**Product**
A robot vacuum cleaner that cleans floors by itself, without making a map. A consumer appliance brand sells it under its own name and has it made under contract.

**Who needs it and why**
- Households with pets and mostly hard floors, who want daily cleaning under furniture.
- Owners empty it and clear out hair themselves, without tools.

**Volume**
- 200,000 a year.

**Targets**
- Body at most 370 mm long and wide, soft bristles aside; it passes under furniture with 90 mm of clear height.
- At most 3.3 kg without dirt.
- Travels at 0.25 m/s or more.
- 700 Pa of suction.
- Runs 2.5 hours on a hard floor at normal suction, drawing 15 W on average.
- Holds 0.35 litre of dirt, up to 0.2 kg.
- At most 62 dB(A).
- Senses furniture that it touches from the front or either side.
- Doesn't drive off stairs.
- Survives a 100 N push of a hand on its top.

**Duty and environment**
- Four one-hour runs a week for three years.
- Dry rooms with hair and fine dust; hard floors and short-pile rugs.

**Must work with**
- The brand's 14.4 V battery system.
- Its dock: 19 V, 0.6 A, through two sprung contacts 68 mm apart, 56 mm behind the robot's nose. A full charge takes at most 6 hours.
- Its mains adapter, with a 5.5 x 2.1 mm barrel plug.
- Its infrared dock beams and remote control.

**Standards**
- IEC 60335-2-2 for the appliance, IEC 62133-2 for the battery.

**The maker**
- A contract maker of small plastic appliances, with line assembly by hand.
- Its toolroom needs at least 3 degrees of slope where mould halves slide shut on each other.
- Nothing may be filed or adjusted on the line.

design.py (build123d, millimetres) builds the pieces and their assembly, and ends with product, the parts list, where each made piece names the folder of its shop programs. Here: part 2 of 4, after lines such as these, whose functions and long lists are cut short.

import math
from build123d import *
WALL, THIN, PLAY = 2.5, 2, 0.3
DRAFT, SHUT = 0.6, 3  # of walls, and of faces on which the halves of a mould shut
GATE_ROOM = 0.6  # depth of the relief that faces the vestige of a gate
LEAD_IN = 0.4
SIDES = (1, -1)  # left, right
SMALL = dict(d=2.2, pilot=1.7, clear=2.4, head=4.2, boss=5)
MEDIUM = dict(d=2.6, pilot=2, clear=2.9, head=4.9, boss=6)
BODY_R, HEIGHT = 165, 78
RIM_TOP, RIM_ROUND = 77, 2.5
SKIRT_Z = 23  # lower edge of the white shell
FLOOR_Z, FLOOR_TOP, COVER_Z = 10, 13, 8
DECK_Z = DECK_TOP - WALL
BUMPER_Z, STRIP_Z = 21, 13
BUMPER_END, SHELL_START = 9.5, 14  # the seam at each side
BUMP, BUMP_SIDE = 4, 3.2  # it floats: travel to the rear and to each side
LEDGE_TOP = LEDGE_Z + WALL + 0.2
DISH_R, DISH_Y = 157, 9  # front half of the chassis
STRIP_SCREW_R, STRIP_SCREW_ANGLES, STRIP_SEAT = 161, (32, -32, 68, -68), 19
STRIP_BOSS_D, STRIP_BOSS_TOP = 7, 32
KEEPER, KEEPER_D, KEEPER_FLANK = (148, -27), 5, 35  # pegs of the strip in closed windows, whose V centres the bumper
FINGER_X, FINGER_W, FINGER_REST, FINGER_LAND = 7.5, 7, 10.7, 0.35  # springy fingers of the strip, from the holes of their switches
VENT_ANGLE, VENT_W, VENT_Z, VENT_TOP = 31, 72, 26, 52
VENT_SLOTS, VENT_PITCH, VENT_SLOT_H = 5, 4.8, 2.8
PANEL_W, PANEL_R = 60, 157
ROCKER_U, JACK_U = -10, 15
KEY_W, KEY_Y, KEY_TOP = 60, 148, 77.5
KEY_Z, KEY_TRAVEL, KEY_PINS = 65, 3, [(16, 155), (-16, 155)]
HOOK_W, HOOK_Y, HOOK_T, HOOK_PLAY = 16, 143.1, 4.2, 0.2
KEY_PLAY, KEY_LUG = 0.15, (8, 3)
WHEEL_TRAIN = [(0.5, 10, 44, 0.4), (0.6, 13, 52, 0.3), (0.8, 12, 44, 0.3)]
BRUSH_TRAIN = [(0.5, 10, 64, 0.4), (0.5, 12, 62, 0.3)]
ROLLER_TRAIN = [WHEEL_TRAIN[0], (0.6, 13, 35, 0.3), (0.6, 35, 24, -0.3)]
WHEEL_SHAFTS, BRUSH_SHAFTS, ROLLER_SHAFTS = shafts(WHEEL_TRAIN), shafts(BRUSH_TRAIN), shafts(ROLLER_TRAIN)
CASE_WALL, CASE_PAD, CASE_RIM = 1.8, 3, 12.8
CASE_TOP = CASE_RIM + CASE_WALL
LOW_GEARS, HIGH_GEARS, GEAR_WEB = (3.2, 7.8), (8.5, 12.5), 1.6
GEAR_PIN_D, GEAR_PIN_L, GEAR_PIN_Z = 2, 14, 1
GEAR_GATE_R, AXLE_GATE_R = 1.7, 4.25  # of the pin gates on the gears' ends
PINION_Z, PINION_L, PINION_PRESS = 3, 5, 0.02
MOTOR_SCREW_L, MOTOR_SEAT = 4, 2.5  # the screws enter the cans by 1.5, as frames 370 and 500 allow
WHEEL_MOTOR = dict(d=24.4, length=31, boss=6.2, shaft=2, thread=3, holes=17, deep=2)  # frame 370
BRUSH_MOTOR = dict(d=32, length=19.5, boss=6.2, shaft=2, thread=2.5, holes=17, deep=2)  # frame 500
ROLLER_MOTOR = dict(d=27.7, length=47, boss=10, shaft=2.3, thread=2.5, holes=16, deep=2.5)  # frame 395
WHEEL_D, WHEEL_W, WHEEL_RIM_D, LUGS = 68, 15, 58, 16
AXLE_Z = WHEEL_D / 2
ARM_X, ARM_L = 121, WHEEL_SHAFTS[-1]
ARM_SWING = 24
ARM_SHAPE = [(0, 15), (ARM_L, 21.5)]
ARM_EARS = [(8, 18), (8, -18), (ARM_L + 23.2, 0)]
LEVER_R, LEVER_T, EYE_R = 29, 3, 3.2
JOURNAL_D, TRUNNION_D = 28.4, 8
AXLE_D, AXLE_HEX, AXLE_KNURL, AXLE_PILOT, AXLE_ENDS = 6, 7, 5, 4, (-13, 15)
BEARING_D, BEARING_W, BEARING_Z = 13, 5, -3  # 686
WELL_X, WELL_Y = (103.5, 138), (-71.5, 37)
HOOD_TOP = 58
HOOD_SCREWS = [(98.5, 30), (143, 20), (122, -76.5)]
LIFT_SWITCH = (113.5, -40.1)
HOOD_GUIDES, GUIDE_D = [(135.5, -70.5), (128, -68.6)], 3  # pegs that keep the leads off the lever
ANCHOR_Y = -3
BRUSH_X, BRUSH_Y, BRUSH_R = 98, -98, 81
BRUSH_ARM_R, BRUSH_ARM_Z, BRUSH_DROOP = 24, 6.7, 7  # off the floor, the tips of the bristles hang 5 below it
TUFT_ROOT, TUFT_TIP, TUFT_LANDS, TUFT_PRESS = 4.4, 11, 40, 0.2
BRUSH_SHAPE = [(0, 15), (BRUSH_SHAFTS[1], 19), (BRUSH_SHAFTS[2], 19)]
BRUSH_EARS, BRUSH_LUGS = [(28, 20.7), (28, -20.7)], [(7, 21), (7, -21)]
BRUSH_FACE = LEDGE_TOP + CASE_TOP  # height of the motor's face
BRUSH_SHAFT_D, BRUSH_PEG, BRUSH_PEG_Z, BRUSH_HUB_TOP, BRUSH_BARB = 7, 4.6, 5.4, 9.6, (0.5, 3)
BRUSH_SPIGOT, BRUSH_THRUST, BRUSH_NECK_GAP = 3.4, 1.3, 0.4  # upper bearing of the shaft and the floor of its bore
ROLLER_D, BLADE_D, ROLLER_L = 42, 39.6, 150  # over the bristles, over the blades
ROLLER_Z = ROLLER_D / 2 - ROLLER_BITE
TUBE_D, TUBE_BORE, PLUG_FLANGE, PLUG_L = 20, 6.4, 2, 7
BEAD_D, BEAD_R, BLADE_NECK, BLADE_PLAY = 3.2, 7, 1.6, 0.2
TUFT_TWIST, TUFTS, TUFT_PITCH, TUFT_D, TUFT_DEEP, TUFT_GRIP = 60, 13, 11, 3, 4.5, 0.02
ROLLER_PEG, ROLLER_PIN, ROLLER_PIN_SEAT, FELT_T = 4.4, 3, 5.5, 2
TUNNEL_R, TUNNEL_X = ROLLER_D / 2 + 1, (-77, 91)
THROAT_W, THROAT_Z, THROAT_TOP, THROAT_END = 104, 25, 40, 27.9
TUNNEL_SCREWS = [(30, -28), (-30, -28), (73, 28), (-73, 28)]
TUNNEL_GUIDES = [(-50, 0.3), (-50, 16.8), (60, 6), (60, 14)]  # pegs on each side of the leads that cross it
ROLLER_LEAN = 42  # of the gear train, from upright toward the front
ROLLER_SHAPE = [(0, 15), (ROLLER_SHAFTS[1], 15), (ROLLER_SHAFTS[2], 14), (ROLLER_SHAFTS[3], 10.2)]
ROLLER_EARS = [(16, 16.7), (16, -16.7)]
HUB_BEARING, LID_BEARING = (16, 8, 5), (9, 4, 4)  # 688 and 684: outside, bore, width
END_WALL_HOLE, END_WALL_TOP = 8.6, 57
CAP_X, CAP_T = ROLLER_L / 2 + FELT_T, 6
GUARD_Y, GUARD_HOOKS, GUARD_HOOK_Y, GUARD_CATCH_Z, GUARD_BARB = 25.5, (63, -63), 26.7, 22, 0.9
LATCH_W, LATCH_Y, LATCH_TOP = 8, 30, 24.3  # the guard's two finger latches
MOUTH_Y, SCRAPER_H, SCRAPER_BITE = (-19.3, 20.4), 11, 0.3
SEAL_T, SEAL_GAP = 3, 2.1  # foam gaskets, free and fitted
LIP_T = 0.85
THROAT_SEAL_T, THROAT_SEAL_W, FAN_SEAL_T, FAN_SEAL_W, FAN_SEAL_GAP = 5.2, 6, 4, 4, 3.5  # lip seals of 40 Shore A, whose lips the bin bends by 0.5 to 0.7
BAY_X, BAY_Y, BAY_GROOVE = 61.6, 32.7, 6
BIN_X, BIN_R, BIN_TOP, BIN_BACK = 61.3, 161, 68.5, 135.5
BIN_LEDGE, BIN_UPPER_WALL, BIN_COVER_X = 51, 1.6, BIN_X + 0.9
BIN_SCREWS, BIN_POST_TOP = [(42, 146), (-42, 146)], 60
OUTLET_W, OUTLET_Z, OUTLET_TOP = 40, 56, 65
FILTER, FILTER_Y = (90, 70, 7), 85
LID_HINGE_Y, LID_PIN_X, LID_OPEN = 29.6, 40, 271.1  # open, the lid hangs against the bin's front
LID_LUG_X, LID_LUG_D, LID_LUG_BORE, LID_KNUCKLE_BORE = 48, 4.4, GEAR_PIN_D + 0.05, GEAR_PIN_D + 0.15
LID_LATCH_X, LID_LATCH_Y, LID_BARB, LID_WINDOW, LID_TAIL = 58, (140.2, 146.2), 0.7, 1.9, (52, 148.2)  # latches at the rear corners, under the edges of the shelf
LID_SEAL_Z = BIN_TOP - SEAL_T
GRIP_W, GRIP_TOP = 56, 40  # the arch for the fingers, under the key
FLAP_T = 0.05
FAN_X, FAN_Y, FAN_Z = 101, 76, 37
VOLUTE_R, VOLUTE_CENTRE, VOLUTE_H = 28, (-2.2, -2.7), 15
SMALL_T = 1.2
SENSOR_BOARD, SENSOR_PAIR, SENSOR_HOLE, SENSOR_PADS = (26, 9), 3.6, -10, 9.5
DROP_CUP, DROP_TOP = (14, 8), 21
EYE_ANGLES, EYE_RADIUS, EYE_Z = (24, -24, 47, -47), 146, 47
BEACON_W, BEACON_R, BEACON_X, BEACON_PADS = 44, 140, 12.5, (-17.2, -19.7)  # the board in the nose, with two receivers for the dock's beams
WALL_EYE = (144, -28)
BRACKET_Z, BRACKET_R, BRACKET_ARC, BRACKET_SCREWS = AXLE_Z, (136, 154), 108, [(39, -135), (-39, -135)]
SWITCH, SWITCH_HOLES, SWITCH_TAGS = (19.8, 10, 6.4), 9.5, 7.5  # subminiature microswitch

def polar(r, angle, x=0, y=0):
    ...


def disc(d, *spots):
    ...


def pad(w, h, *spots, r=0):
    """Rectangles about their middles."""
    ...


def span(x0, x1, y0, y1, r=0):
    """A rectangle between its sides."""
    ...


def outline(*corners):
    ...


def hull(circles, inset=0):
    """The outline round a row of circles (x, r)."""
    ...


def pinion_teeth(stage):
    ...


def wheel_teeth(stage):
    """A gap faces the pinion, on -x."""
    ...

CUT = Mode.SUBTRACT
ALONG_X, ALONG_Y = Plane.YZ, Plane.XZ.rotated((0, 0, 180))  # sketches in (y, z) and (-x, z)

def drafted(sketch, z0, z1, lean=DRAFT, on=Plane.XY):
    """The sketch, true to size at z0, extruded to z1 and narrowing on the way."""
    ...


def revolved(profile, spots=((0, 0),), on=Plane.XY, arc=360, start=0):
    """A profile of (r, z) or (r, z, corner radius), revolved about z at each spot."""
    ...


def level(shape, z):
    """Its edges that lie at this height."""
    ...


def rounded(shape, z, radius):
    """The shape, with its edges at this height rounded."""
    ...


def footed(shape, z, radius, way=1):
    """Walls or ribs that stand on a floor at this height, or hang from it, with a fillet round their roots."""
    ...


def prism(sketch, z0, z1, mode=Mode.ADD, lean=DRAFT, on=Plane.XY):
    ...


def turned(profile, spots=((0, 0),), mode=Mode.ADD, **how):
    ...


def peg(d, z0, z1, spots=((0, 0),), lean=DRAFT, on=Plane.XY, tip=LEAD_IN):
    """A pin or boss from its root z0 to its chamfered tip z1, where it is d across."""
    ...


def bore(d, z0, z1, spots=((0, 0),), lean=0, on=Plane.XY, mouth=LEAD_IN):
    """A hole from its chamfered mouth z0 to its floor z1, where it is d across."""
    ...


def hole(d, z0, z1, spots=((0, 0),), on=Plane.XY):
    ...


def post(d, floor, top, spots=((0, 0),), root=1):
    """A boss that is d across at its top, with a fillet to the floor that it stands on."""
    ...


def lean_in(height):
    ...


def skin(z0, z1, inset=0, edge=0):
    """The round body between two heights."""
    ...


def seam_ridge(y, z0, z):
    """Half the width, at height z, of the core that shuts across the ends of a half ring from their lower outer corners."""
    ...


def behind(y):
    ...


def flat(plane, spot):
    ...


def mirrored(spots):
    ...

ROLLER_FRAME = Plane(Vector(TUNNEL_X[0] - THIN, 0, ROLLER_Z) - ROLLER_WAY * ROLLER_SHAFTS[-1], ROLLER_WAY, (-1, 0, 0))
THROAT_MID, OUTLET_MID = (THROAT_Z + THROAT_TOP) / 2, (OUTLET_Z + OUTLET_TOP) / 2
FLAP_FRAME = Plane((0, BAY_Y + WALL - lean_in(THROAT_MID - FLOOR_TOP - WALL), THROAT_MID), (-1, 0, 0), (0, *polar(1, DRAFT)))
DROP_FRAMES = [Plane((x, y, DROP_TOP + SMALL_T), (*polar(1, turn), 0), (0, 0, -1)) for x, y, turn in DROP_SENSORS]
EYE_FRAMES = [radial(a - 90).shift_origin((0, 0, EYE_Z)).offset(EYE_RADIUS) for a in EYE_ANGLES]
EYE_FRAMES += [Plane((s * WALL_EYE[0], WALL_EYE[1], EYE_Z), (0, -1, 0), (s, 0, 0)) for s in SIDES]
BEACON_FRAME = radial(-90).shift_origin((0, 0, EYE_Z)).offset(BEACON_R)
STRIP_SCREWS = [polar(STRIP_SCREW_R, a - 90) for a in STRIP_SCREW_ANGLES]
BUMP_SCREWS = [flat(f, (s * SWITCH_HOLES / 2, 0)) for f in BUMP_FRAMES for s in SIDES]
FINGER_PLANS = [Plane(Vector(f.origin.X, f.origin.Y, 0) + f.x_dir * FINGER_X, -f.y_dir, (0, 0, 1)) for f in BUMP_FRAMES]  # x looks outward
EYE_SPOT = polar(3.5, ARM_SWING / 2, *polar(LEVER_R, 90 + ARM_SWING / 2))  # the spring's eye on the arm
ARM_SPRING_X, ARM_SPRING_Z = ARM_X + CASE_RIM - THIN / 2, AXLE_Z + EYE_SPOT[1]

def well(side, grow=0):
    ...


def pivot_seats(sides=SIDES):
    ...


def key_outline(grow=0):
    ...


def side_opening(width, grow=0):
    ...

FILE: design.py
def finger():
    """Its side view, outward from the holes of the switch. The step lands on the switch before the lever bottoms, and the finger then gives."""
    root, step, top = STRIP_Z + WALL, BRACKET_Z - SWITCH[2] + 1, BRACKET_Z - 0.5
    land, back = FINGER_REST - FINGER_LAND, FINGER_REST + 1.2
    return outline((land - lean_in(step - root), root), (land, step), (FINGER_REST, step), (FINGER_REST + lean_in(top - step), top), (back, top), (back + lean_in(top - root), root))


def make_bumper_strip():
    flange = STRIP_Z + WALL
    with BuildPart() as p:
        turned([(0, STRIP_Z), (BODY_R - 0.3, STRIP_Z, 3), (BODY_R, BUMPER_Z), (BODY_R - WALL, BUMPER_Z), (BODY_R - WALL - 0.2, flange), (0, flange)], start=90)
        hole(2 * (DISH_R + BUMP_SIDE + PLAY), STRIP_Z, flange, [(0, DISH_Y + BUMP_SIDE + PLAY - BUMP)])  # its edge stops on the dish, whichever way it is pushed
        prism(behind(BUMPER_END), BUMPER_Z, STRIP_Z, CUT, -SHUT)
        peg(STRIP_BOSS_D, flange, BUMPER_Z, STRIP_SCREWS, tip=0)
        bore(SMALL["head"] + 0.5, STRIP_Z, STRIP_SEAT, STRIP_SCREWS, DRAFT, mouth=0)
        hole(SMALL["clear"], STRIP_SEAT, BUMPER_Z, STRIP_SCREWS)
        # keepers on their tabs, and fingers
        prism(pad(15, KEEPER_D + 1, *mirrored([(KEEPER[0] + 4.5, KEEPER[1])]), r=2.9), STRIP_Z, flange, lean=0)
        peg(KEEPER_D, flange, LEDGE_TOP, mirrored([KEEPER]), lean=0)
        for plan in FINGER_PLANS:
            add(drafted(finger(), -FINGER_W, FINGER_W, 0, Plane(plan.origin, plan.x_dir, -plan.y_dir)) & drafted(pad(40, FINGER_W), flange, BRACKET_Z, on=plan))
    return p.part


def side_insert(width, frame):
    """A plug for an opening of the skirt, with a flange behind the wall."""
    add(drafted(side_opening(width), 150, 170, 0, frame) & skin(SKIRT_Z, DECK_Z) - skin(SKIRT_Z, DECK_Z, WALL))
    add(drafted(side_opening(width, 2.5), 150, 170, 0, frame) & skin(SKIRT_Z, DECK_Z, WALL) - skin(SKIRT_Z, DECK_Z, WALL + 1.3))


def vent_slots():
    with BuildSketch() as s:
        with Locations((0, (VENT_Z + VENT_TOP) / 2)), GridLocations(VENT_W / 3 - 0.6, VENT_PITCH, 3, VENT_SLOTS):
            RectangleRounded(VENT_W / 3 - 2.4, VENT_SLOT_H, 1)
    return s.sketch


def make_vent_grille():
    with BuildPart() as p:
        side_insert(VENT_W, ALONG_X)
        prism(vent_slots(), 155, 170, CUT, -DRAFT, ALONG_X)
    return p.part


def make_switch_panel():
    middle = (VENT_Z + VENT_TOP) / 2
    with BuildPart() as p:
        side_insert(PANEL_W, ALONG_X)
        prism(side_opening(PANEL_W - 4, -0.5), 160, PANEL_R - THIN, on=ALONG_X)
        add(drafted(side_opening(PANEL_W - 4, -0.5), 160, 164, 0, ALONG_X) & skin(SKIRT_Z, DECK_Z, 1))
        prism(pad(PANEL_W - 9, VENT_TOP - VENT_Z - 5, (0, middle), r=1), PANEL_R, 170, CUT, -DRAFT, ALONG_X)
        prism(pad(19.2, 12.9, (ROCKER_U, middle)), PANEL_R - THIN, PANEL_R, CUT, 0, ALONG_X)  # cut-out of a 21 x 15 rocker switch
        hole(8.2, PANEL_R - THIN, PANEL_R, [(JACK_U, middle)], ALONG_X)  # M8 barrel socket, 5.5 x 2.1
    return p.part


def board_slot(frame, width=SENSOR_BOARD[0]):
    """Two grooved posts that take a sensor board from above."""
    plan = Plane((frame.origin.X, frame.origin.Y, 0), frame.z_dir, (0, 0, 1))
    end, half = width / 2, SENSOR_BOARD[1] / 2
    prism(pad(4.4, 3, *((SMALL_T / 2, s * (end + 0.5)) for s in SIDES)), EYE_Z + half, BRACKET_Z + 1, lean=-DRAFT, on=plan)
    prism(pad(SMALL_T + 0.15, 2 * end + 0.4, (SMALL_T / 2, 0)), EYE_Z - half, EYE_Z + half, CUT, -DRAFT, plan)


def switch_holes(spots):
    return [(x + s * SWITCH_HOLES / 2, y) for x, y in spots for s in SIDES]


def make_sensor_bracket():
    inner, outer = BRACKET_R
    top, crest = BRACKET_Z + THIN, EYE_Z + SENSOR_BOARD[1] / 2
    with BuildPart() as p:
        sector = outline((0, 0), *(polar(300, a - 90) for a in (-BRACKET_ARC / 2, BRACKET_ARC / 2)))
        notches = disc(9, *(flat(f, (SENSOR_PADS, 0)) for f in DROP_FRAMES[:2])) + span(SENSOR_PADS - 4, SENSOR_PADS + 4, -BEACON_R - 2, 0, r=2)  # for the leads of the drop sensors
        notches += [Rot(0, 0, math.degrees(math.atan2(y, x))) * span(0, math.hypot(x, y), -4, 4) for x, y in (flat(f, (SENSOR_PADS, 0)) for f in DROP_FRAMES[:2])]
        prism(((disc(2 * outer) - disc(2 * inner)) & sector) - notches, BRACKET_Z, top, lean=0)
        lean, face, toe = lean_in(EYE_Z + 5 - top), outer - THIN, outer - 1.6 * THIN
        wall = revolved([(toe, top - 1), (outer, top - 1), (outer, top), (outer - lean, EYE_Z + 5), (face + lean, EYE_Z + 5), (face, top, THIN / 2), (toe, top)], start=90)
        add(wall & drafted(sector, top, HEIGHT))
        for angle, r in ((0, BEACON_R), *((angle, EYE_RADIUS) for angle in EYE_ANGLES)):
            plan = Plane.XY.rotated((0, 0, angle - 90))
            prism(pad(10, 5.4, *((outer - 1, s * SENSOR_PAIR) for s in SIDES)), EYE_Z - 4, EYE_Z + 5, CUT, -DRAFT, plan)
            prism(span(r + 2, outer - 1, -0.7, 0.7), top, crest, on=plan)  # baffle between lamp and receiver
        for f in EYE_FRAMES[:len(EYE_ANGLES)]:
            board_slot(f)
        # each beacon receiver looks 40 degrees to its own side and, past its baffle, 10 to the other
        board_slot(BEACON_FRAME, BEACON_W)
        prism(pad(9, 10, *mirrored([(BEACON_X + 3.1, 1 - outer)])), EYE_Z - 4, EYE_Z + 5, CUT, -DRAFT)
        for s in SIDES:
            root, tip = (s * (BEACON_X - 4.3), -BEACON_R - 2.5), (s * (BEACON_X - 2.6), 1.4 - outer)
            prism(outline(*((x + way * 0.7, y) for (x, y), way in ((root, -1), (root, 1), (tip, 1), (tip, -1)))), top, crest)
        post(SMALL["boss"], top, 41.5, BUMP_SCREWS, THIN / 4)
        bore(SMALL["pilot"], BRACKET_Z, 41.5, BUMP_SCREWS)
        hole(MEDIUM["clear"], BRACKET_Z, top, BRACKET_SCREWS)
    return p.part


def make_drop_housing():
    deep = DROP_TOP - FLOOR_Z - 0.5
    with BuildPart() as p:
        prism(pad(*DROP_CUP, r=1.5), 0, deep)
        prism(span(SENSOR_HOLE - 3, 0, -3, 3, r=1.5), 0, THIN, lean=0)
        prism(pad(4.8, 5.2, (SENSOR_PAIR - 0.2, 0), (0.2 - SENSOR_PAIR, 0), r=1), 0, deep, CUT)
        hole(SMALL["clear"], 0, THIN, [(SENSOR_HOLE, 0)])
    return p.part


def make_drop_lens():
    with BuildPart() as p:
        prism(pad(DROP_CUP[0] - 0.4, DROP_CUP[1] - 0.4, r=1.3), 0, 0.5, lean=0)
    return p.part


# Gearboxes, all


def gear_case(motor, shape, ears, pins):
    """The half of a gearbox that carries the motor."""
    prism(hull(shape) + disc(SMALL["boss"], *ears), CASE_RIM, 0)
    add(rounded(drafted(hull(shape, CASE_WALL), CASE_RIM, CASE_WALL), CASE_WALL, CASE_WALL / 2), mode=CUT)
    peg(4.4, 1, CASE_PAD, [(x, 0) for x in pins], tip=0)
    bore(GEAR_PIN_D - 0.02, CASE_PAD, GEAR_PIN_Z, [(x, 0) for x in pins], mouth=0.3)  # holds the pins until the lid traps and carries their other ends
    for mouth, s in zip((CASE_RIM, 0), SIDES):
        bore(SMALL["pilot"], mouth, (CASE_RIM + s) / 2, ears)
    peg(2 * motor["thread"] + 0.6, 1, MOTOR_SEAT, motor_screws(motor), tip=0)
    motor_seat(motor, MOTOR_SEAT)


def motor_screws(motor):
    return [(0, s * motor["holes"] / 2) for s in SIDES]


def motor_seat(motor, wall):
    bore(motor["boss"] + 0.15, 0, wall, mouth=0.3)
    hole(motor["thread"] + 0.3, 0, wall, motor_screws(motor))


def gear_lid(shape, ears, pins, lugs=()):
    """Its lid, with a lip that enters the case at the motor's end."""
    prism(hull(shape) + disc(SMALL["boss"], *ears), CASE_RIM, CASE_TOP, lean=0)
    r = shape[0][1] - CASE_WALL - 0.15
    turned([(r - 1.1, CASE_RIM), (r, CASE_RIM), (r, CASE_RIM - 1), (r - 0.4, CASE_RIM - 1.5), (r - 1.1, CASE_RIM - 1.5)], start=100, arc=160)
    for x, y in lugs:
        prism(span(x - 3.5, x + 3.5, y + math.copysign(3.5, y), 0, r=3), CASE_RIM, CASE_TOP, lean=0)
    peg(5, CASE_TOP, CASE_TOP + 1.6, [(x, 0) for x in pins])
    hole(GEAR_PIN_D + 0.1, CASE_RIM, GEAR_PIN_Z + GEAR_PIN_L + 0.1, [(x, 0) for x in pins])
    hole(2 * GEAR_GATE_R + 1.1, CASE_RIM, HIGH_GEARS[1] + GATE_ROOM, [(x, 0) for x in pins])  # clears the gates of the gears
    hole(SMALL["clear"], CASE_RIM, CASE_TOP, ears)


def gear_wheel(stage, z0, z1, hub_d, open_side):
    """A toothed rim on a web; the web lies on the side away from open_side."""
    prism(wheel_teeth(stage), z0, z1, lean=0)
    rim_d = stage[0] * (stage[2] - 2.5 - 2 * stage[3]) - 3.2
    if rim_d > hub_d + 3:
        mouth, web = (z1, z0 + GEAR_WEB) if open_side > 0 else (z0, z1 - GEAR_WEB)
        add(rounded(drafted(disc(rim_d) - disc(hub_d), mouth, web), web, GEAR_WEB / 2), mode=CUT)


def compound_gear(driven, driving, wheel_high=False):
    with BuildPart() as p:
        if wheel_high:
            gear_wheel(driven, *HIGH_GEARS, 6, 1)
            prism(pinion_teeth(driving), LOW_GEARS[0], HIGH_GEARS[0], lean=0)
        else:
            gear_wheel(driven, LOW_GEARS[0] + 1, LOW_GEARS[1], 4.4, -1)
            prism(pinion_teeth(driving), LOW_GEARS[1], HIGH_GEARS[1], lean=0)
            peg(4, LOW_GEARS[1], LOW_GEARS[0], tip=0)
        bore(GEAR_PIN_D + 0.15, LOW_GEARS[0], HIGH_GEARS[1], mouth=0.3)
    return p.part


def motor_pinion(motor):
    with BuildPart() as p:
        prism(pinion_teeth(WHEEL_TRAIN[0]), 0, PINION_L, lean=0)
        bore(motor["shaft"] - PINION_PRESS, 0, PINION_L, mouth=0.3)
    return p.part


def make_pinion():
    return motor_pinion(WHEEL_MOTOR)


def make_roller_pinion():
    return motor_pinion(ROLLER_MOTOR)


def make_first_gear():
    return compound_gear(*WHEEL_TRAIN[:2])


def make_second_gear():
    return compound_gear(*WHEEL_TRAIN[1:], wheel_high=True)


def make_brush_gear():
    return compound_gear(*BRUSH_TRAIN)


def hexagon(across):
    with BuildSketch() as s:
        RegularPolygon(across / 2, 6, major_radius=False)
    return s.sketch


def make_axle_gear():
    with BuildPart() as p:
        gear_wheel(WHEEL_TRAIN[2], *LOW_GEARS, 11, -1)
        add(footed(drafted(disc(10.9), LOW_GEARS[1], HIGH_GEARS[1]), LOW_GEARS[1], GEAR_WEB / 2))
        prism(hexagon(AXLE_HEX + 0.2), LOW_GEARS[0], HIGH_GEARS[1], CUT, 0)
        turned([(0, LOW_GEARS[0]), (4.4, LOW_GEARS[0]), (3.4, LOW_GEARS[0] + 1), (0, LOW_GEARS[0] + 1)], mode=CUT)
    return p.part


def make_gear_arm_left():
    with BuildPart() as p:
        gear_case(WHEEL_MOTOR, ARM_SHAPE, ARM_EARS, WHEEL_SHAFTS[1:3])
        # sleeve round the motor, whose end is the inner pivot
        shoulder, motor_r = WELL_X[0] + PLAY - ARM_X, WHEEL_MOTOR["d"] / 2 + 0.2
        root = CASE_WALL / 2
        turned([(motor_r - root - 0.1, 0), (motor_r - root - 0.1, 0.5), (14.8, 0.5), (14.6, shoulder), (JOURNAL_D / 2, shoulder), (JOURNAL_D / 2 - lean_in(3), shoulder - 2.8), (JOURNAL_D / 2 - 0.3, shoulder - 3.2), (motor_r + 0.6, shoulder - 3.2), (motor_r + 0.2, shoulder - 2.8), (motor_r, 0, root)])
        # lever for spring, stop and lift switch
        lever = Rot(0, 0, ARM_SWING / 2) * span(-LEVER_T / 2, LEVER_T / 2, 13.6, LEVER_R + EYE_R)
        prism(lever, CASE_RIM, -10)
        prism(disc(2 * EYE_R, EYE_SPOT) - disc(2.4, EYE_SPOT), CASE_RIM, CASE_RIM - THIN, lean=0)
        # seat of the 686 bearing
        axle = [(ARM_L, 0)]
        post(BEARING_D + 4, 0, BEARING_Z - 1.5, axle, root)
        peg(BEARING_D + 4, 1, CASE_PAD, axle, tip=0)
        bore(BEARING_D - 0.08, CASE_PAD, BEARING_Z, axle)
        hole(BEARING_D - 2, BEARING_Z, BEARING_Z - 1.5, axle)
    return p.part


def make_gear_arm_right():
    with BuildPart() as p:
        add(make_gear_arm_left())
        mirror(about=Plane.XZ, mode=Mode.REPLACE)
    return p.part


def make_arm_lid():
    with BuildPart() as p:
        gear_lid(ARM_SHAPE, ARM_EARS, WHEEL_SHAFTS[1:3])
        shoulder = WELL_X[1] - PLAY - ARM_X
        peg(TRUNNION_D + 3, CASE_TOP, shoulder, tip=0)
        peg(TRUNNION_D, shoulder, shoulder + 3, lean=0)
        bore(TRUNNION_D - 3.6, CASE_RIM, shoulder + 1.2, lean=DRAFT, mouth=0)
        peg(AXLE_PILOT + 4, CASE_TOP, shoulder, [(ARM_L, 0)])
        bore(AXLE_PILOT + 0.15, CASE_RIM, shoulder - 1.2, [(ARM_L, 0)])
        prism(disc(2 * AXLE_GATE_R + 1.3, (ARM_L, 0)) - disc(2 * AXLE_GATE_R - 1.3, (ARM_L, 0)), CASE_RIM, HIGH_GEARS[1] + GATE_ROOM, CUT, 0)  # clears the gate of the axle gear
    return p.part


def make_axle():
    collar = BEARING_Z + BEARING_W
    with BuildPart() as p:
        peg(AXLE_KNURL, BEARING_Z, AXLE_ENDS[0], lean=0)  # knurled, into the wheel
        peg(AXLE_D, collar, BEARING_Z, lean=0, tip=0.3)
        prism(hexagon(AXLE_HEX), collar, HIGH_GEARS[1], lean=0)
        peg(AXLE_PILOT, HIGH_GEARS[1], AXLE_ENDS[1], lean=0)
    return p.part


def make_wheel():
    """A dish that is open toward the arm; z = 0 is its rim there."""
    r, hub = WHEEL_RIM_D / 2, BEARING_Z + 1
    with BuildPart() as p:
        turned([(0, -WHEEL_W), (r - 0.2, -WHEEL_W), (r, 0), (r - THIN, 0), (r - THIN - 0.4, THIN - WHEEL_W, THIN / 2), (0, THIN - WHEEL_W)])
        ribs = drafted(Sketch() + [Rot(0, 0, angle) * pad(2 * r, 1.4) for angle in (0, 60, 120)], THIN - WHEEL_W, -6)
        add(footed(ribs, THIN - WHEEL_W, THIN / 4) & drafted(disc(2 * r - 2), -WHEEL_W, 0, 0))
        turned([(0, 1 - WHEEL_W), (4.8, 1 - WHEEL_W), (4.6, hub - 2), (4, hub - 1.8), (4, hub), (0, hub)])
        bore(AXLE_KNURL - 0.08, hub - 3, AXLE_ENDS[0] + 0.7)
        bore(AXLE_KNURL + 0.8, hub, hub - 3, lean=DRAFT, mouth=0)
    return p.part


def make_tyre():
    r, base, band = WHEEL_RIM_D / 2, WHEEL_D / 2 - 2, 1.2
    middle = -WHEEL_W / 2
    with BuildPart() as p:
        turned([(r - 0.2, -WHEEL_W), (base - 0.1, -WHEEL_W), (base, middle - band), (WHEEL_D / 2, middle - band), (WHEEL_D / 2, middle + band), (base, middle + band), (base - 0.1, 0), (r, 0)])
        for row, s in enumerate(SIDES):  # two staggered rows of lugs
            edge = middle + s * WHEEL_W / 2
            lug = revolved([(base - 1, middle + s * band), (WHEEL_D / 2, middle + s * band), (WHEEL_D / 2 - 0.3, edge - s), (base + 0.8, edge), (base - 1, edge)], arc=216 / LUGS)
            with PolarLocations(0, LUGS, 5 + row * 180 / LUGS):
                add(lug)
    return p.part


def wheel_arch(grow, edge):
    """The room over the tyre, with rounded edges."""
    r = WHEEL_D / 2 + 1.5 + grow
    arch = (drafted(span(WELL_X[0] - grow, ARM_X + 1 + grow, -50, 50), AXLE_Z, HEIGHT) & drafted(disc(2 * r, (0, AXLE_Z)), 100, 130, 0, ALONG_X)).solid()
    return arch.fillet(edge, arch.edges().filter_by(GeomType.ELLIPSE))


def make_wheel_housing_left():
    roof, ear = HOOD_TOP - THIN, AXLE_Z + THIN
    with BuildPart() as p:
        prism(well(1, THIN), AXLE_Z, HOOD_TOP)
        add(wheel_arch(THIN, 1.5 * THIN))
        prism(disc(MEDIUM["boss"] + 2, *HOOD_SCREWS) + span(WELL_X[1], WALL_EYE[0] + 5, WALL_EYE[1] - 16.5, WALL_EYE[1] + 16.5, r=1), AXLE_Z, ear, lean=0)
        add(rounded(drafted(well(1), AXLE_Z, roof), roof, THIN / 2), mode=CUT)
        add(wheel_arch(0, THIN / 2), mode=CUT)
        pivot_seats([1])
        hole(MEDIUM["clear"], AXLE_Z, ear, HOOD_SCREWS)
        # upper stop, and the slot whose rear end is the lower stop
        prism(span(ARM_X + 6, ARM_X + CASE_TOP + 1, -4, 4), roof, AXLE_Z + ARM_SHAPE[1][1], lean=0)
        swing = math.radians(ARM_SWING / 2)
        stop_y = (HOOD_TOP - AXLE_Z) * math.tan(swing) + LEVER_T / 2 / math.cos(swing) - ARM_L
        prism(span(ARM_X - 11, ARM_X + CASE_TOP, -ARM_L - 11, stop_y), roof, HOOD_TOP, CUT, 0)
        # eye for the spring, bosses of the lift switch, slot of the wall sensor
        eye = span(ANCHOR_Y - EYE_R, ANCHOR_Y + EYE_R, roof + 1, ARM_SPRING_Z) + disc(2 * EYE_R, (ANCHOR_Y, ARM_SPRING_Z)) - disc(2.4, (ANCHOR_Y, ARM_SPRING_Z))
        prism(eye, ARM_SPRING_X - THIN / 2, ARM_SPRING_X + THIN / 2, lean=0, on=ALONG_X)
        peg(SMALL["boss"], roof, 50.5, switch_holes([LIFT_SWITCH]), tip=0)
        bore(SMALL["pilot"], HOOD_TOP, 50.5, switch_holes([LIFT_SWITCH]))
        board_slot(EYE_FRAMES[-2])
        peg(GUIDE_D, roof + 1, DECK_Z - 0.4, HOOD_GUIDES)
    return p.part


def make_wheel_housing_right():
    with BuildPart() as p:
        add(make_wheel_housing_left())
        mirror(about=Plane.YZ, mode=Mode.REPLACE)
    return p.part


def make_brush_case():
    out = [(BRUSH_SHAFTS[2], 0)]
    with BuildPart() as p:
        gear_case(BRUSH_MOTOR, BRUSH_SHAPE, BRUSH_EARS, BRUSH_SHAFTS[1:2])
        # upper bearing of the shaft, whose floor takes the push that clicks the brush on
        peg(BRUSH_SPIGOT + 3.6, 1, LOW_GEARS[0] + 0.6, out, tip=0)
        bore(BRUSH_SPIGOT + 0.15, LOW_GEARS[0] + 0.6, BRUSH_THRUST, out, mouth=0.3)
        hole(2, BRUSH_THRUST, BRUSH_THRUST - GATE_ROOM, out)  # clears the shaft's gate; the ring round it takes the push
    return p.part


def make_brush_lid():
    neck, end = [(BRUSH_SHAFTS[2], 0)], BRUSH_FACE - BRUSH_HUB_TOP - BRUSH_NECK_GAP
    with BuildPart() as p:
        gear_lid(BRUSH_SHAPE, BRUSH_EARS, BRUSH_SHAFTS[1:2], BRUSH_LUGS)
        hole(MEDIUM["clear"], CASE_RIM, CASE_TOP, BRUSH_LUGS)
        peg(BRUSH_SHAFT_D + 3.6, CASE_TOP, end, neck)
        bore(BRUSH_SHAFT_D + 0.2, CASE_RIM, end, neck, DRAFT)
    return p.part


def make_brush_shaft():
    """Output gear and shaft in one, with a square peg that the brush clicks onto."""
    shoulder, catch = BRUSH_FACE - BRUSH_HUB_TOP, BRUSH_FACE - BRUSH_PEG_Z + 0.2
    half, end, (out, wide) = BRUSH_PEG / 2, catch + 2, BRUSH_BARB
    with BuildPart() as p:
        gear_wheel(BRUSH_TRAIN[1], *HIGH_GEARS, BRUSH_SHAFT_D, -1)
        peg(BRUSH_SHAFT_D, HIGH_GEARS[1], shoulder, tip=0.2)
        prism(pad(BRUSH_PEG, BRUSH_PEG, r=0.8), shoulder, end)
        for s in SIDES:
            prism(outline((s * (half - 0.3), catch), (s * (half + out), catch), (s * (half + out), catch + 0.5), (s * (half - 0.3), end)), -wide / 2, wide / 2, lean=0, on=ALONG_Y)
        peg(BRUSH_SPIGOT, HIGH_GEARS[0], BRUSH_THRUST + 0.1, lean=0, tip=0.3)
        bore(2, end, HIGH_GEARS[0] + THIN, lean=DRAFT, mouth=0)
    return p.part


def brush_arm(side):
    """The plane across one arm of a side brush, which droops outward."""
    return Plane((0, 0, BRUSH_ARM_Z), (0, side, 0), (side * polar(1, -BRUSH_DROOP)[0], 0, polar(1, -BRUSH_DROOP)[1]))


def make_brush_hub():
    with BuildPart() as p:
        turned([(0, BRUSH_PEG_Z), (5, BRUSH_PEG_Z), (5.1, BRUSH_HUB_TOP - THIN), (8.8, BRUSH_HUB_TOP - THIN), (9, 3), (11, 3), (10.9, BRUSH_HUB_TOP - 1.2), (9.5, BRUSH_HUB_TOP), (7.5, BRUSH_HUB_TOP), (7.4, FLOOR_TOP), (6, FLOOR_TOP), (5.9, BRUSH_HUB_TOP), (0, BRUSH_HUB_TOP)])
        for s in SIDES:
            turned([(0, 10), (2.2, 10), (2.1, BRUSH_ARM_R - 11), (2.9, BRUSH_ARM_R - 8.5), (2.9, BRUSH_ARM_R), (0, BRUSH_ARM_R)], on=brush_arm(s))
            hole(TUFT_ROOT - 0.4, BRUSH_ARM_R, BRUSH_ARM_R - 8, on=brush_arm(s))
        prism(pad(BRUSH_PEG + 0.15, BRUSH_PEG + 0.15, r=0.8), BRUSH_HUB_TOP, BRUSH_PEG_Z, CUT)
    return p.part


def make_side_tuft(bent=True):  # a bundle of bristles that fans out toward its tip; it is straight until the floor bends it
    droop = math.radians(BRUSH_DROOP)
    with BuildPart() as p:
        peg(TUFT_ROOT - 0.4, BRUSH_ARM_R, BRUSH_ARM_R - 8, lean=0, tip=0)
        ends = []
        for z in (BRUSH_ARM_R, *[TUFT_LANDS] * bent, BRUSH_R):
            share = (z - BRUSH_ARM_R) / (BRUSH_R - BRUSH_ARM_R)
            wide, thick = TUFT_ROOT + 1 + share * (TUFT_TIP - TUFT_ROOT - 1), TUFT_ROOT - 0.8 * share
            lift = thick / 2 - (BRUSH_ARM_Z + TUFT_PRESS - z * math.sin(droop)) / math.cos(droop)
            with BuildSketch(Plane.XY.offset(z), mode=Mode.PRIVATE) as s, Locations((0, max(lift, 0) * bent)):
                SlotOverall(wide, thick)
            ends.append(s.sketch)
        loft(ends, ruled=True)
        for x in (-3.3, -1.1, 1.1, 3.3):
            prism(outline((x * 0.7, BRUSH_R - 24), (x + 0.25, BRUSH_R + 1), (x - 0.25, BRUSH_R + 1)), -10, 10, CUT, 0, Plane.XZ)
    return p.part


# Roller, all


def make_roller_case():
    out, (outside, _, wide) = [(ROLLER_SHAFTS[3], 0)], HUB_BEARING
    with BuildPart() as p:
        gear_case(ROLLER_MOTOR, ROLLER_SHAPE, ROLLER_EARS, ROLLER_SHAFTS[1:3])
        peg(outside + 3.6, 1, CASE_WALL + wide, out, tip=0)
        bore(outside - 0.08, CASE_WALL + wide, CASE_WALL, out)
        hole(outside - 3, CASE_WALL, 0, out)
    return p.part


def make_roller_lid():
    out, (outside, _, wide) = [(ROLLER_SHAFTS[3], 0)], LID_BEARING
    with BuildPart() as p:
        gear_lid(ROLLER_SHAPE, ROLLER_EARS, ROLLER_SHAFTS[1:3])
        peg(outside + 3.4, CASE_TOP, CASE_RIM + wide + 1.6, out)
        bore(outside - 0.08, CASE_RIM, CASE_RIM + wide, out)
        hole(outside - 2, CASE_RIM + wide, CASE_RIM + wide + 0.4, out)
        hole(2, CASE_RIM + wide, CASE_RIM + wide + GATE_ROOM, out)  # clears the gear's gate
    return p.part


def make_idler():
    with BuildPart() as p:
        gear_wheel(ROLLER_TRAIN[1], *HIGH_GEARS, 5, 1)
        peg(5, HIGH_GEARS[0], LOW_GEARS[0], tip=0)
        bore(GEAR_PIN_D + 0.15, LOW_GEARS[0], HIGH_GEARS[1], mouth=0.3)
    return p.part


def make_roller_gear():
    """The last gear, between two ball bearings, with the square socket that drives the roller."""
    face, r, shoulder = -THIN - 0.8, HUB_BEARING[1] / 2 + 0.02, CASE_WALL + HUB_BEARING[2]
    with BuildPart() as p:
        prism(wheel_teeth(ROLLER_TRAIN[2]), *HIGH_GEARS, lean=0)
        turned([(0, face), (r - 0.45, face), (r - 0.15, face + 0.3), (r - 0.1, CASE_WALL - 0.4), (r - 0.02, CASE_WALL), (r + 0.025, shoulder), (r + 0.9, shoulder), (r + 1, HIGH_GEARS[0]), (0, HIGH_GEARS[0])])
        peg(LID_BEARING[1] + 1.4, HIGH_GEARS[1], CASE_RIM, lean=0, tip=0)
        peg(LID_BEARING[1] + 0.04, CASE_RIM, CASE_RIM + LID_BEARING[2], lean=0, tip=0.3)
        prism(Rot(0, 0, ROLLER_LEAN) * pad(ROLLER_PEG + 0.25, ROLLER_PEG + 0.25, r=0.6), face, HIGH_GEARS[1] - THIN, CUT)
        turned([(0, face), (3.1, face), (2.3, face + 0.8), (0, face + 0.8)], mode=CUT)
    return p.part

def tunnel(r, x0, x1, ends):
    """The roller's chamber: round above the axis, with drafted walls below and rounded ends."""
    section = disc(2 * r, (0, ROLLER_Z)) & span(-r, r, ROLLER_Z, 60)
    section += outline((-r, ROLLER_Z), (-r - 0.15, FLOOR_TOP), (r + 0.15, FLOOR_TOP), (r, ROLLER_Z))
    room = (drafted(section, x0 - 1, x1 + 1, 0, ALONG_X) & drafted(span(x0, x1, -50, 50), FLOOR_TOP, HEIGHT)).solid()
    for end, radius in zip((0, -1), ends):
        if radius:
            room = room.fillet(radius, room.faces().sort_by(Axis.X)[end].edges() - level(room, FLOOR_TOP))
    return room


def throat(grow=0):
    return pad(THROAT_W + 2 * grow, THROAT_TOP - THROAT_Z + 2 * grow, (0, THROAT_MID), r=2 + min(grow, 1))


def make_roller_housing():
    x0, x1 = TUNNEL_X
    ears = [tuple(ROLLER_FRAME.from_local_coords((*e, 0)))[1:] for e in ROLLER_EARS]
    with BuildPart() as p:
        add(tunnel(TUNNEL_R + THIN, x0 - 1, x1 + THIN, (0, 1.5 * THIN)))
        add(drafted(pad(THROAT_W + 2 * THIN + 0.8, THROAT_END - 1, (0, THROAT_END / 2 - 0.5)), THROAT_Z - THIN, THROAT_TOP + THIN))
        prism(span(-THROAT_W / 2 - THIN, THROAT_W / 2 + THIN, TUNNEL_R, TUNNEL_R + THIN + 0.3), THROAT_Z - 1, FLOOR_TOP)
        flange = drafted(throat(THROAT_SEAL_W), 0, THROAT_END, 0, ALONG_Y)
        add([flange & drafted(behind(THROAT_END - THIN), THROAT_MID, z) for z in (0, HEIGHT)])
        y, z, r = THROAT_END - THIN + lean_in(THROAT_SEAL_W + THROAT_TOP - THROAT_MID), THROAT_TOP + THIN, THIN / 2
        prism(span(y - r, y + r, z - r, z + r) - disc(2 * r, (y - r, z + r)), -THROAT_W / 2 - THIN, THROAT_W / 2 + THIN, lean=0, on=ALONG_X)  # fillet behind the flange
        # end wall, which carries the gearbox
        wall = disc(2 * (TUNNEL_R + THIN), (0, ROLLER_Z)) + outline((-37, 0), (-36, 34), (-20, 36), (-12, 46), (-11.5, END_WALL_TOP), (-3, END_WALL_TOP), (8, 36), (8, 0))
        add(drafted(wall, x0 - THIN, x0 + 1, 0, ALONG_X) & drafted(span(x0 - 5, x0, -50, 50), END_WALL_TOP, FLOOR_TOP, -DRAFT))
        peg(MEDIUM["boss"], FLOOR_TOP, 20, TUNNEL_SCREWS, tip=0)
        prism(pad(1.5, 4, *((x, math.copysign(TUNNEL_R + 3, y)) for x, y in TUNNEL_SCREWS)), FLOOR_TOP, 19)
        peg(GUIDE_D, THROAT_MID, DECK_Z - 3.4, TUNNEL_GUIDES)
        add(tunnel(TUNNEL_R, x0, x1, (THIN / 2, THIN / 2)), mode=CUT)
        prism(throat(), THROAT_END, 2, CUT, on=ALONG_Y)
        bore(MEDIUM["pilot"], FLOOR_TOP, 18.7, TUNNEL_SCREWS)
        bore(END_WALL_HOLE, x0 - THIN, x0 + 1, [(0, ROLLER_Z)], on=ALONG_X)
        hole(SMALL["clear"], x0 - THIN, x0 + 1, ears, ALONG_X)
    return p.part


def tuft_planes():
    """One plane for each tuft, looking outward: two rows that wind between the blades, each sweeping the gaps of the other."""
    spots = [((k - (TUFTS - 1) / 2 + s / 4) * TUFT_PITCH, s * 90) for s in SIDES for k in range(TUFTS)]
    return [Plane((0, 0, z), (0, 0, 1), (*polar(1, row + TUFT_TWIST * z / (ROLLER_L - 2 * PLUG_FLANGE)), 0)) for z, row in spots]


def blade_foot(play=0):
    """The bead and the neck by which a blade sits in its groove."""
    return disc(BEAD_D + play, (BEAD_R, 0)) + span(BEAD_R, TUBE_D / 2 + 1, -(BLADE_NECK + play) / 2, (BLADE_NECK + play) / 2)


def tube_section():
    return disc(TUBE_D) - pad(TUBE_BORE, TUBE_BORE, r=0.6) - [Rot(0, 0, turn) * blade_foot(BLADE_PLAY) for turn in (0, 180)]


def make_roller_tube():
    half = ROLLER_L / 2 - PLUG_FLANGE
    with BuildPart() as p:
        prism(tube_section(), -half, half, lean=0)
        add([drafted(disc(TUFT_D), TUBE_D / 2 - TUFT_DEEP, TUBE_D, 0, plane) for plane in tuft_planes()], mode=CUT)
    return p.part


def make_roller_tuft():  # doubled bristles, which the tufting machine wedges into the hole with a wire anchor
    root, floor = (TUFT_D + TUFT_GRIP) / 2, TUBE_D / 2 - TUFT_DEEP + 0.9
    with BuildPart() as p:
        turned([(0, floor), (root, floor), (root, TUBE_D / 2), (TUFT_PITCH / 4 + 0.05, ROLLER_D / 2 - 0.2), (0, ROLLER_D / 2)])
    return p.part


def make_roller_blade():
    half, root = ROLLER_L / 2 - PLUG_FLANGE - 0.2, TUBE_D / 2 + 1
    with BuildPart() as p:
        prism(blade_foot() + outline((root, -BLADE_NECK / 2), (BLADE_D / 2, -0.5), (BLADE_D / 2, 0.5), (root, BLADE_NECK / 2)), -half, half, lean=0)
    return p.part


def roller_plug():
    """A flange that shuts the blades in, with a square spigot that enters the tube; z = 0 is the outer face."""
    peg(30, 0, -PLUG_FLANGE, lean=0, tip=0)
    prism(pad(TUBE_BORE - 0.05, TUBE_BORE - 0.05, r=0.7), -PLUG_FLANGE, -PLUG_FLANGE - PLUG_L)


def make_roller_drive_end():
    with BuildPart() as p:
        roller_plug()
        prism(pad(ROLLER_PEG, ROLLER_PEG, r=0.6), 0, 7)
        chamfer([edge for end in (0, -1) for edge in p.faces().sort_by(Axis.Z)[end].edges()], LEAD_IN)
        bore(2.8, -PLUG_FLANGE - PLUG_L, -PLUG_FLANGE, lean=DRAFT, mouth=0)
    return p.part


def roller_pin():
    return Pos(0, 0, -ROLLER_PIN_SEAT) * make_dowel(ROLLER_PIN, 12)


def make_roller_idle_end():
    with BuildPart() as p:
        roller_plug()
        chamfer(p.faces().sort_by(Axis.Z)[0].edges(), LEAD_IN)
        add(roller_pin(), mode=CUT)
    return p.part


def make_felt_washer():
    with BuildPart() as p:
        prism(disc(16) - disc(END_WALL_HOLE - 0.2), 0, FELT_T, lean=0)
    return p.part


def make_bearing_cap():
    r, low = TUNNEL_R - PLAY, FLOOR_Z - ROLLER_Z
    shape = lambda inset: (disc(2 * (r - inset)) & span(-r, r, 0, r)) + span(inset - r, r - inset, low + inset, 0)
    with BuildPart() as p:
        prism(shape(0), 0, CAP_T)
        chamfer(level(p.part, CAP_T), 0.6)
        add(rounded(drafted(shape(1.6) - disc(7), CAP_T, 1.8), 1.8, 0.9), mode=CUT)
        bore(ROLLER_PIN + 0.2, 0, CAP_T - 1.2)
    return p.part


def guard_outline(grow=0, tabs=True):
    frame = span(TUNNEL_X[0] - 22 - grow, TUNNEL_X[1] + 3 + grow, -GUARD_Y - grow, GUARD_Y + grow, r=4 + grow)
    return frame + [span(x - 6.5, x + 6.5, -LATCH_Y - 10, GUARD_HOOK_Y + 4, r=3) for x in GUARD_HOOKS] if tabs else frame


def latch_gap():
    """Between the legs of a latch, in (y, z)."""
    inner, outer, top = GUARD_Y + 0.8, LATCH_Y - 1.3, LATCH_TOP - 1.3
    return outline((-inner, FLOOR_Z - WALL), (-outer, FLOOR_Z - WALL), (0.2 - outer, top - 0.6), (0.7 - outer, top), (-0.7 - inner, top), (-0.2 - inner, top - 0.6))


def make_roller_guard():
    low = FLOOR_Z - WALL
    # In (y, z): a square hook at the rear, and at the front a U whose outer leg a finger presses in
    y, z = GUARD_HOOK_Y, GUARD_CATCH_Z
    hook = outline((y - 0.15, FLOOR_Z), (y, z), (y + GUARD_BARB, z), (y + GUARD_BARB, z + 0.6), (y - 0.4, z + 3), (y - 1.2, z + 3), (y - 1.6, FLOOR_Z))
    y, z, barb = -LATCH_Y, FLOOR_TOP, GUARD_BARB + 0.2
    latch = outline((0.5 - GUARD_Y, low), (0.5 - GUARD_Y, FLOOR_Z), (0.3 - GUARD_Y, LATCH_TOP - 1.3), (-0.7 - GUARD_Y, LATCH_TOP), (y + 1.2, LATCH_TOP), (y + 0.2, LATCH_TOP - 1.3),
                    (y + 0.1, z + 2.6), (y - barb, z + 0.6), (y - barb, z), (y, z), (y + 0.1, low)) - latch_gap()
    with BuildPart() as p:
        prism(guard_outline(tabs=False), FLOOR_Z, low + WALL / 2, lean=0)
        prism(guard_outline(tabs=False), low + WALL / 2, low, lean=45)
        prism(pad(6, 6, *((x, GUARD_HOOK_Y - 3.15) for x in GUARD_HOOKS)) + pad(LATCH_W - 0.4, 3, *((x, 1.5 - GUARD_Y) for x in GUARD_HOOKS)), FLOOR_Z, low, lean=0)
        prism(span(-ROLLER_L / 2, ROLLER_L / 2, MOUTH_Y[1], TUNNEL_R - PLAY), FLOOR_Z, FLOOR_TOP - 0.5, lean=0)
        prism(span(-ROLLER_L / 2 - 1, ROLLER_L / 2 + 1, *MOUTH_Y), low, FLOOR_Z, CUT, 0)
        prism(span(TUNNEL_X[0] - 19, TUNNEL_X[0] - 1, -9, 7), FLOOR_Z, FLOOR_Z - 1, CUT, 0)
        stop = drafted(pad(THIN, 4 * TUNNEL_R, (CAP_X + CAP_T + 0.2 + THIN / 2, 0)), FLOOR_Z, 18)  # stands behind the bearing cap
        add(footed(stop, FLOOR_Z, THIN / 2) & drafted(span(0, BODY_R, -TUNNEL_R + PLAY, TUNNEL_R - PLAY), FLOOR_Z, HEIGHT))
        for x in GUARD_HOOKS:
            for side, width in ((hook, 6), (latch, LATCH_W - 0.4)):
                room = pad(width, 80, (x, 0))
                add(drafted(side, x - width, x + width, 0, ALONG_X) & drafted(room, FLOOR_Z, FLOOR_Z + 20, SHUT) + drafted(room, FLOOR_Z, low, 0))
    return p.part


def make_scraper():
    with BuildPart() as p:
        prism(pad(ROLLER_L - 2, SCRAPER_H, r=1), 0, 1, lean=0)
    return p.part


def lip_seal(opening, width, high):
    """A foot round an opening, and a thin lip that flares from it at 45 degrees; the suction draws the lip on."""
    foot = width / 2
    root = high - foot + 0.6
    with BuildPart() as p:
        prism(opening(foot), root, 0)
        prism(opening(foot), root, high, lean=-45)
        prism(opening(foot - LIP_T * math.sqrt(2)), root, high, CUT, -45)
        prism(opening(0), 0, root, CUT, -DRAFT)
    return p.part


def make_throat_gasket():
    return lip_seal(lambda grow: Pos(0, -THROAT_MID) * throat(grow), THROAT_SEAL_W, THROAT_SEAL_T)


# Bin


def bin_chamber(inset, z):
    """The outline of the dirt chamber at a height, so far inside its outer faces."""
    inset -= lean_in(z - FLOOR_TOP)
    return span(inset - BIN_X, BIN_X - inset, BAY_Y + inset, BIN_BACK + WALL - inset, r=5 - inset)


def outlet(grow=0):
    return pad(OUTLET_W + 2 * grow, OUTLET_TOP - OUTLET_Z + 2 * grow, (FAN_Y, OUTLET_MID), r=1.5 + min(grow, 1))


def seal_seat(inset):
    """The outline so far inside the upper walls, which the foam rings of lid and filter frame press against."""
    return bin_chamber(BIN_UPPER_WALL + inset, (BIN_LEDGE + BIN_TOP) / 2)


def along_hinge(sketch, x0, x1):
    """A section in (y, z), between two places on each side of the lid's hinge."""
    return Part() + [drafted(sketch, s * x0, s * x1, 0, ALONG_X) for s in SIDES]


def hinge_disc(d):
    return disc(d, (LID_HINGE_Y, BIN_TOP))


def each_side(x0, x1, y0, y1):
    return Sketch() + [span(s * x0, s * x1, y0, y1) for s in SIDES]


def latch_corners():
    """Behind the dirt chamber the bin's sides are open, and a finger reaches the latches."""
    return each_side(LID_LATCH_X - LID_BARB, BIN_X + 5, BIN_BACK + WALL + 0.7, 190)


def latch_windows(outward=0):
    return each_side(LID_LATCH_X + PLAY - LID_WINDOW, LID_LATCH_X + PLAY + outward, *LID_LATCH_Y)


def grip_arch():
    """Through the bin's cover and rear wall: fingers hook behind them while the thumb presses the key."""
    return drafted(span(-GRIP_W / 2, GRIP_W / 2, -10, GRIP_TOP, r=8), 150, 200, 0, ALONG_Y) & drafted(pad(GRIP_W, 4 * BODY_R), SKIRT_Z, HEIGHT, SHUT) + drafted(pad(GRIP_W, 4 * BODY_R), SKIRT_Z, FLOOR_TOP, 0)


def make_bin():
    floor, shelf = FLOOR_TOP + WALL, BIN_POST_TOP - THIN
    with BuildPart() as p:
        add(rounded(drafted(span(-BIN_X, BIN_X, BAY_Y, 190, r=5), FLOOR_TOP, BIN_TOP, -DRAFT), FLOOR_TOP, 1.5 * WALL) & drafted(disc(2 * BIN_R), FLOOR_TOP, BIN_TOP, -DRAFT))
        add(rounded(drafted(bin_chamber(WALL, floor), floor, BIN_LEDGE, -DRAFT), floor, WALL / 2), mode=CUT)
        prism(bin_chamber(BIN_UPPER_WALL, BIN_LEDGE), BIN_LEDGE, BIN_TOP, CUT, -DRAFT)
        # rooms over and under the shelf that carries cover and key, behind the dirt chamber
        room = span(THIN - BIN_X, BIN_X - THIN, BIN_BACK + WALL + 0.7, 190) & disc(2 * (BIN_R - THIN))
        room += latch_corners()
        over, under = drafted(room, BIN_POST_TOP, BIN_TOP, -DRAFT).solid(), drafted(room, FLOOR_TOP, shelf).solid()
        add(over.fillet(THIN / 2, level(over, BIN_POST_TOP).sort_by(Axis.Y)[:1]), mode=CUT)
        add(under.fillet(THIN / 2, level(under, shelf).sort_by(Axis.Y)[:1] + level(under, shelf).filter_by(GeomType.CIRCLE)), mode=CUT)
        prism(each_side(LID_LATCH_X, BIN_X + 5, LID_LATCH_Y[0] - 0.7, 190), shelf - 1, BIN_POST_TOP + 1, CUT, 0)
        prism(latch_corners(), BIN_POST_TOP, BIN_TOP, CUT, -SHUT)
        prism(span(-KEY_W / 2 - 1, KEY_W / 2 + 1, 150, 190), KEY_Z - KEY_TRAVEL, BIN_TOP, CUT, -SHUT)
        add(grip_arch(), mode=CUT)
        hole(SMALL["clear"], BIN_POST_TOP - THIN, BIN_POST_TOP, BIN_SCREWS)
        peg(7.6, BIN_POST_TOP - THIN, BIN_POST_TOP - 8, KEY_PINS, tip=0)
        bore(4.2, BIN_POST_TOP, BIN_POST_TOP - 8, KEY_PINS)
        # inlet and outlet; lugs of the lid's hinge
        prism(throat(), 25, BAY_Y + 5, CUT, 0, ALONG_Y)
        prism(outlet(), BIN_X - 4, BIN_X + 2, CUT, 0, ALONG_X)
        lug = hinge_disc(LID_LUG_D) + span(LID_HINGE_Y, BAY_Y, BIN_TOP - LID_LUG_D / 2, BIN_TOP)
        add(along_hinge(lug - hinge_disc(LID_LUG_BORE), LID_LUG_X, LID_PIN_X + GEAR_PIN_L))
    return p.part


def make_bin_seal():
    size, r = seal_seat(SEAL_GAP).bounding_box().size, 1.8
    w, d = round(size.X, 1), round(size.Y, 1)
    with BuildPart() as p:
        prism(pad(w + 2 * SEAL_T, d + 2 * SEAL_T, r=r + SEAL_T) - pad(w, d, r=r), 0, SEAL_T, lean=0)
    return p.part


def make_bin_lid():
    top, x, z = BIN_TOP + THIN, LID_LATCH_X + PLAY, BIN_POST_TOP - THIN - 0.05
    # In (x, z): a latch, with its barb under the shelf and a tip for the finger
    barb, tip = LID_LATCH_X - LID_BARB, z - 6
    latch = outline((x, BIN_TOP), (x - lean_in(BIN_TOP - z), z), (barb, z), (barb, z - 0.4), (x - 0.1, z - 2.8), (x - 0.05, tip), (x + 1.1, tip), (x + 1.3, BIN_TOP))
    with BuildPart() as p:
        prism(bin_chamber(0, BIN_TOP) + each_side(LID_TAIL[0], BIN_X - 0.5, BIN_BACK - 5, LID_TAIL[1]) - latch_windows(), BIN_TOP, top, lean=0)
        prism(seal_seat(SEAL_GAP) - seal_seat(SEAL_GAP + 1.3), BIN_TOP, LID_SEAL_Z)
        knuckle = hinge_disc(2 * THIN) + span(LID_HINGE_Y, BAY_Y, BIN_TOP, top)
        add(along_hinge(knuckle - hinge_disc(LID_KNUCKLE_BORE), LID_PIN_X, LID_LUG_X - PLAY))
        arm = drafted(latch, -BODY_R, 0, 0, Plane.XZ) & drafted(span(0, BODY_R, *LID_LATCH_Y), BIN_TOP, tip, SHUT)
        add([arm, arm.mirror(Plane.YZ)])
        # pegs that hold filter frame and filter down
        peg(3, BIN_TOP, BIN_LEDGE + THIN, [(s * 52, FILTER_Y + t * 43) for s in SIDES for t in SIDES])
        peg(3, BIN_TOP, BIN_LEDGE + THIN + 2 + FILTER[2], [(s * (FILTER[0] / 2 - 1), FILTER_Y + t * (FILTER[1] / 2 - 1)) for s in SIDES for t in SIDES])
    return p.part


def make_filter_frame():
    w, d, h = FILTER
    floor, top = BIN_LEDGE + THIN, BIN_LEDGE + THIN + 2 + h
    with BuildPart() as p:
        prism(bin_chamber(BIN_UPPER_WALL + PLAY, BIN_LEDGE), BIN_LEDGE, BIN_LEDGE + THIN, lean=0)
        prism(seal_seat(SEAL_GAP), floor, floor + SEAL_T)
        add(rounded(drafted(seal_seat(SEAL_GAP + 1.3), floor, floor + SEAL_T, -DRAFT), floor, THIN / 4), mode=CUT)
        add(footed(drafted(pad(w + 3.6, d + 3.6, (0, FILTER_Y), r=2.5), floor, top), floor, THIN / 2))
        add(rounded(drafted(pad(w, d, (0, FILTER_Y), r=1), floor, top, -DRAFT), floor, 0.8), mode=CUT)  # the foam gives way to the fillet
        prism(pad(14, 1.6, *mirrored([(w / 2 + 4, FILTER_Y)])) - pad(w + 1, d, (0, FILTER_Y)), floor, LID_SEAL_Z - 0.5)  # tabs to lift it by
        prism(pad(w / 3 - 4, d - 6, *((k * (w / 3 - 1), FILTER_Y) for k in (-1, 0, 1)), r=2), BIN_LEDGE, BIN_LEDGE + THIN, CUT, 0)
    return p.part


def make_foam_filter():
    with BuildPart() as p:
        prism(pad(*FILTER[:2], r=1), 0, 2, lean=0)
    return p.part


def make_pleated_filter():
    w, d, h = FILTER
    folds = 30
    low = [(1 - w / 2 + k * (w - 2) / folds, (h - 1.2) * (k % 2)) for k in range(folds + 1)]
    with BuildPart() as p:
        prism(pad(w, d, r=1) - pad(w - 2, d - 2), 0, h, lean=0)
        prism(outline(*low, *((x, z + 1.2) for x, z in low[::-1])), 1 - d / 2, d / 2 - 1, lean=0, on=Plane.XZ)
    return p.part


def make_inlet_flap():
    with BuildPart() as p:
        prism(pad(THROAT_W + 4, THROAT_TOP - THROAT_Z + 8, r=1.5), 0, FLAP_T, lean=0, on=FLAP_FRAME)
    return p.part


def key_notch():
    """In the bin's cover, whose flange guides the key just under its hook."""
    notch = span(-KEY_W / 2 - 0.5, KEY_W / 2 + 0.5, KEY_Y - KEY_PLAY, 190, r=5)
    return drafted(notch, BIN_TOP, KEY_Z - KEY_TRAVEL - PLAY, SHUT) + drafted(notch, BIN_TOP, HEIGHT, -DRAFT)


def make_bin_cover():
    top, front, high = BIN_TOP + WALL, BIN_BACK + 4.5, BIN_TOP - SKIRT_Z
    with BuildPart() as p:
        add(skin(SKIRT_Z, top) & drafted(span(-BIN_COVER_X, BIN_COVER_X, front, 190), SKIRT_Z, top))
        add(skin(SKIRT_Z, BIN_TOP, WALL), mode=CUT)
        add([grip_arch(), key_notch()], mode=CUT)
        # inside the slanted parting, its ends are drafted the other way
        y0, y1 = (seam_ridge(BIN_COVER_X, SKIRT_Z, z) for z in (SKIRT_Z, BIN_TOP))
        way = Vector(2 * lean_in(high) / (y0 - y1), 1)
        a, b = (Vector(BIN_COVER_X, y0) + way * k for k in (1, -2 * WALL))
        facet = Solid.extrude(Plane.XY.offset(SKIRT_Z) * outline((a.X, a.Y), (b.X, b.Y), (a.X, b.Y)).face(), (-lean_in(high), y1 - y0, high))
        add([facet, facet.mirror(Plane.YZ)], mode=CUT)
        prism(pad(HOOK_W + 0.8, 30, (0, front)) + each_side(LID_TAIL[0] - 0.5, BIN_X + 5, BIN_BACK, LID_TAIL[1] + 0.5), BIN_TOP, top, CUT, 0)
        peg(SMALL["boss"], BIN_TOP, BIN_POST_TOP, BIN_SCREWS, tip=0)
        bore(SMALL["pilot"], BIN_POST_TOP, BIN_TOP + 0.5, BIN_SCREWS)
    return p.part


def make_release_key():
    with BuildPart() as p:
        add(skin(KEY_Z, KEY_TOP, edge=RIM_ROUND) & drafted(key_outline(), KEY_Z, KEY_TOP))
        hollow = (skin(KEY_Z, KEY_TOP - THIN, THIN) & drafted(key_outline(-THIN), KEY_Z, KEY_TOP)).solid()
        add(hollow.fillet(THIN / 2, level(hollow, KEY_TOP - THIN) + hollow.edges().filter_by(GeomType.BSPLINE)), mode=CUT)
        # guide pins, stop lugs, and the hook, which the bin's rear wall backs
        peg(3.9, KEY_TOP - 1, BIN_POST_TOP - 7, KEY_PINS)
        prism(pad(KEY_LUG[0], KEY_LUG[1] + 1, *((x, KEY_Y + (1 - KEY_LUG[1]) / 2) for x, _ in KEY_PINS)), KEY_Z, BIN_TOP)
        front, top = HOOK_Y - HOOK_T, DECK_Z + 2
        hook = outline((KEY_Y + 1, KEY_Z), (KEY_Y + 1, BIN_TOP), (HOOK_Y + 0.1, BIN_TOP), (HOOK_Y, top), (HOOK_Y - 0.6, top), (front + 0.1, DECK_Z - 0.4), (front, KEY_Z))
        add(drafted(hook, -HOOK_W, HOOK_W, 0, ALONG_X) & drafted(pad(HOOK_W, 20, (0, HOOK_Y)), KEY_Z, HEIGHT))
    return p.part


# Fan, all


def volute(grow=0):
    """A chamber that lies off the impeller's centre, and its outlet toward the vent."""
    throat_v = Vector(VOLUTE_CENTRE).rotate(Axis.Z, -VENT_ANGLE)
    mouth = Rot(0, 0, VENT_ANGLE) * span(throat_v.X, 31 + 4 * (grow == 0), throat_v.Y - VOLUTE_R - grow, throat_v.Y - VOLUTE_R + 17 + grow)
    return disc(2 * (VOLUTE_R + grow), VOLUTE_CENTRE) + mouth
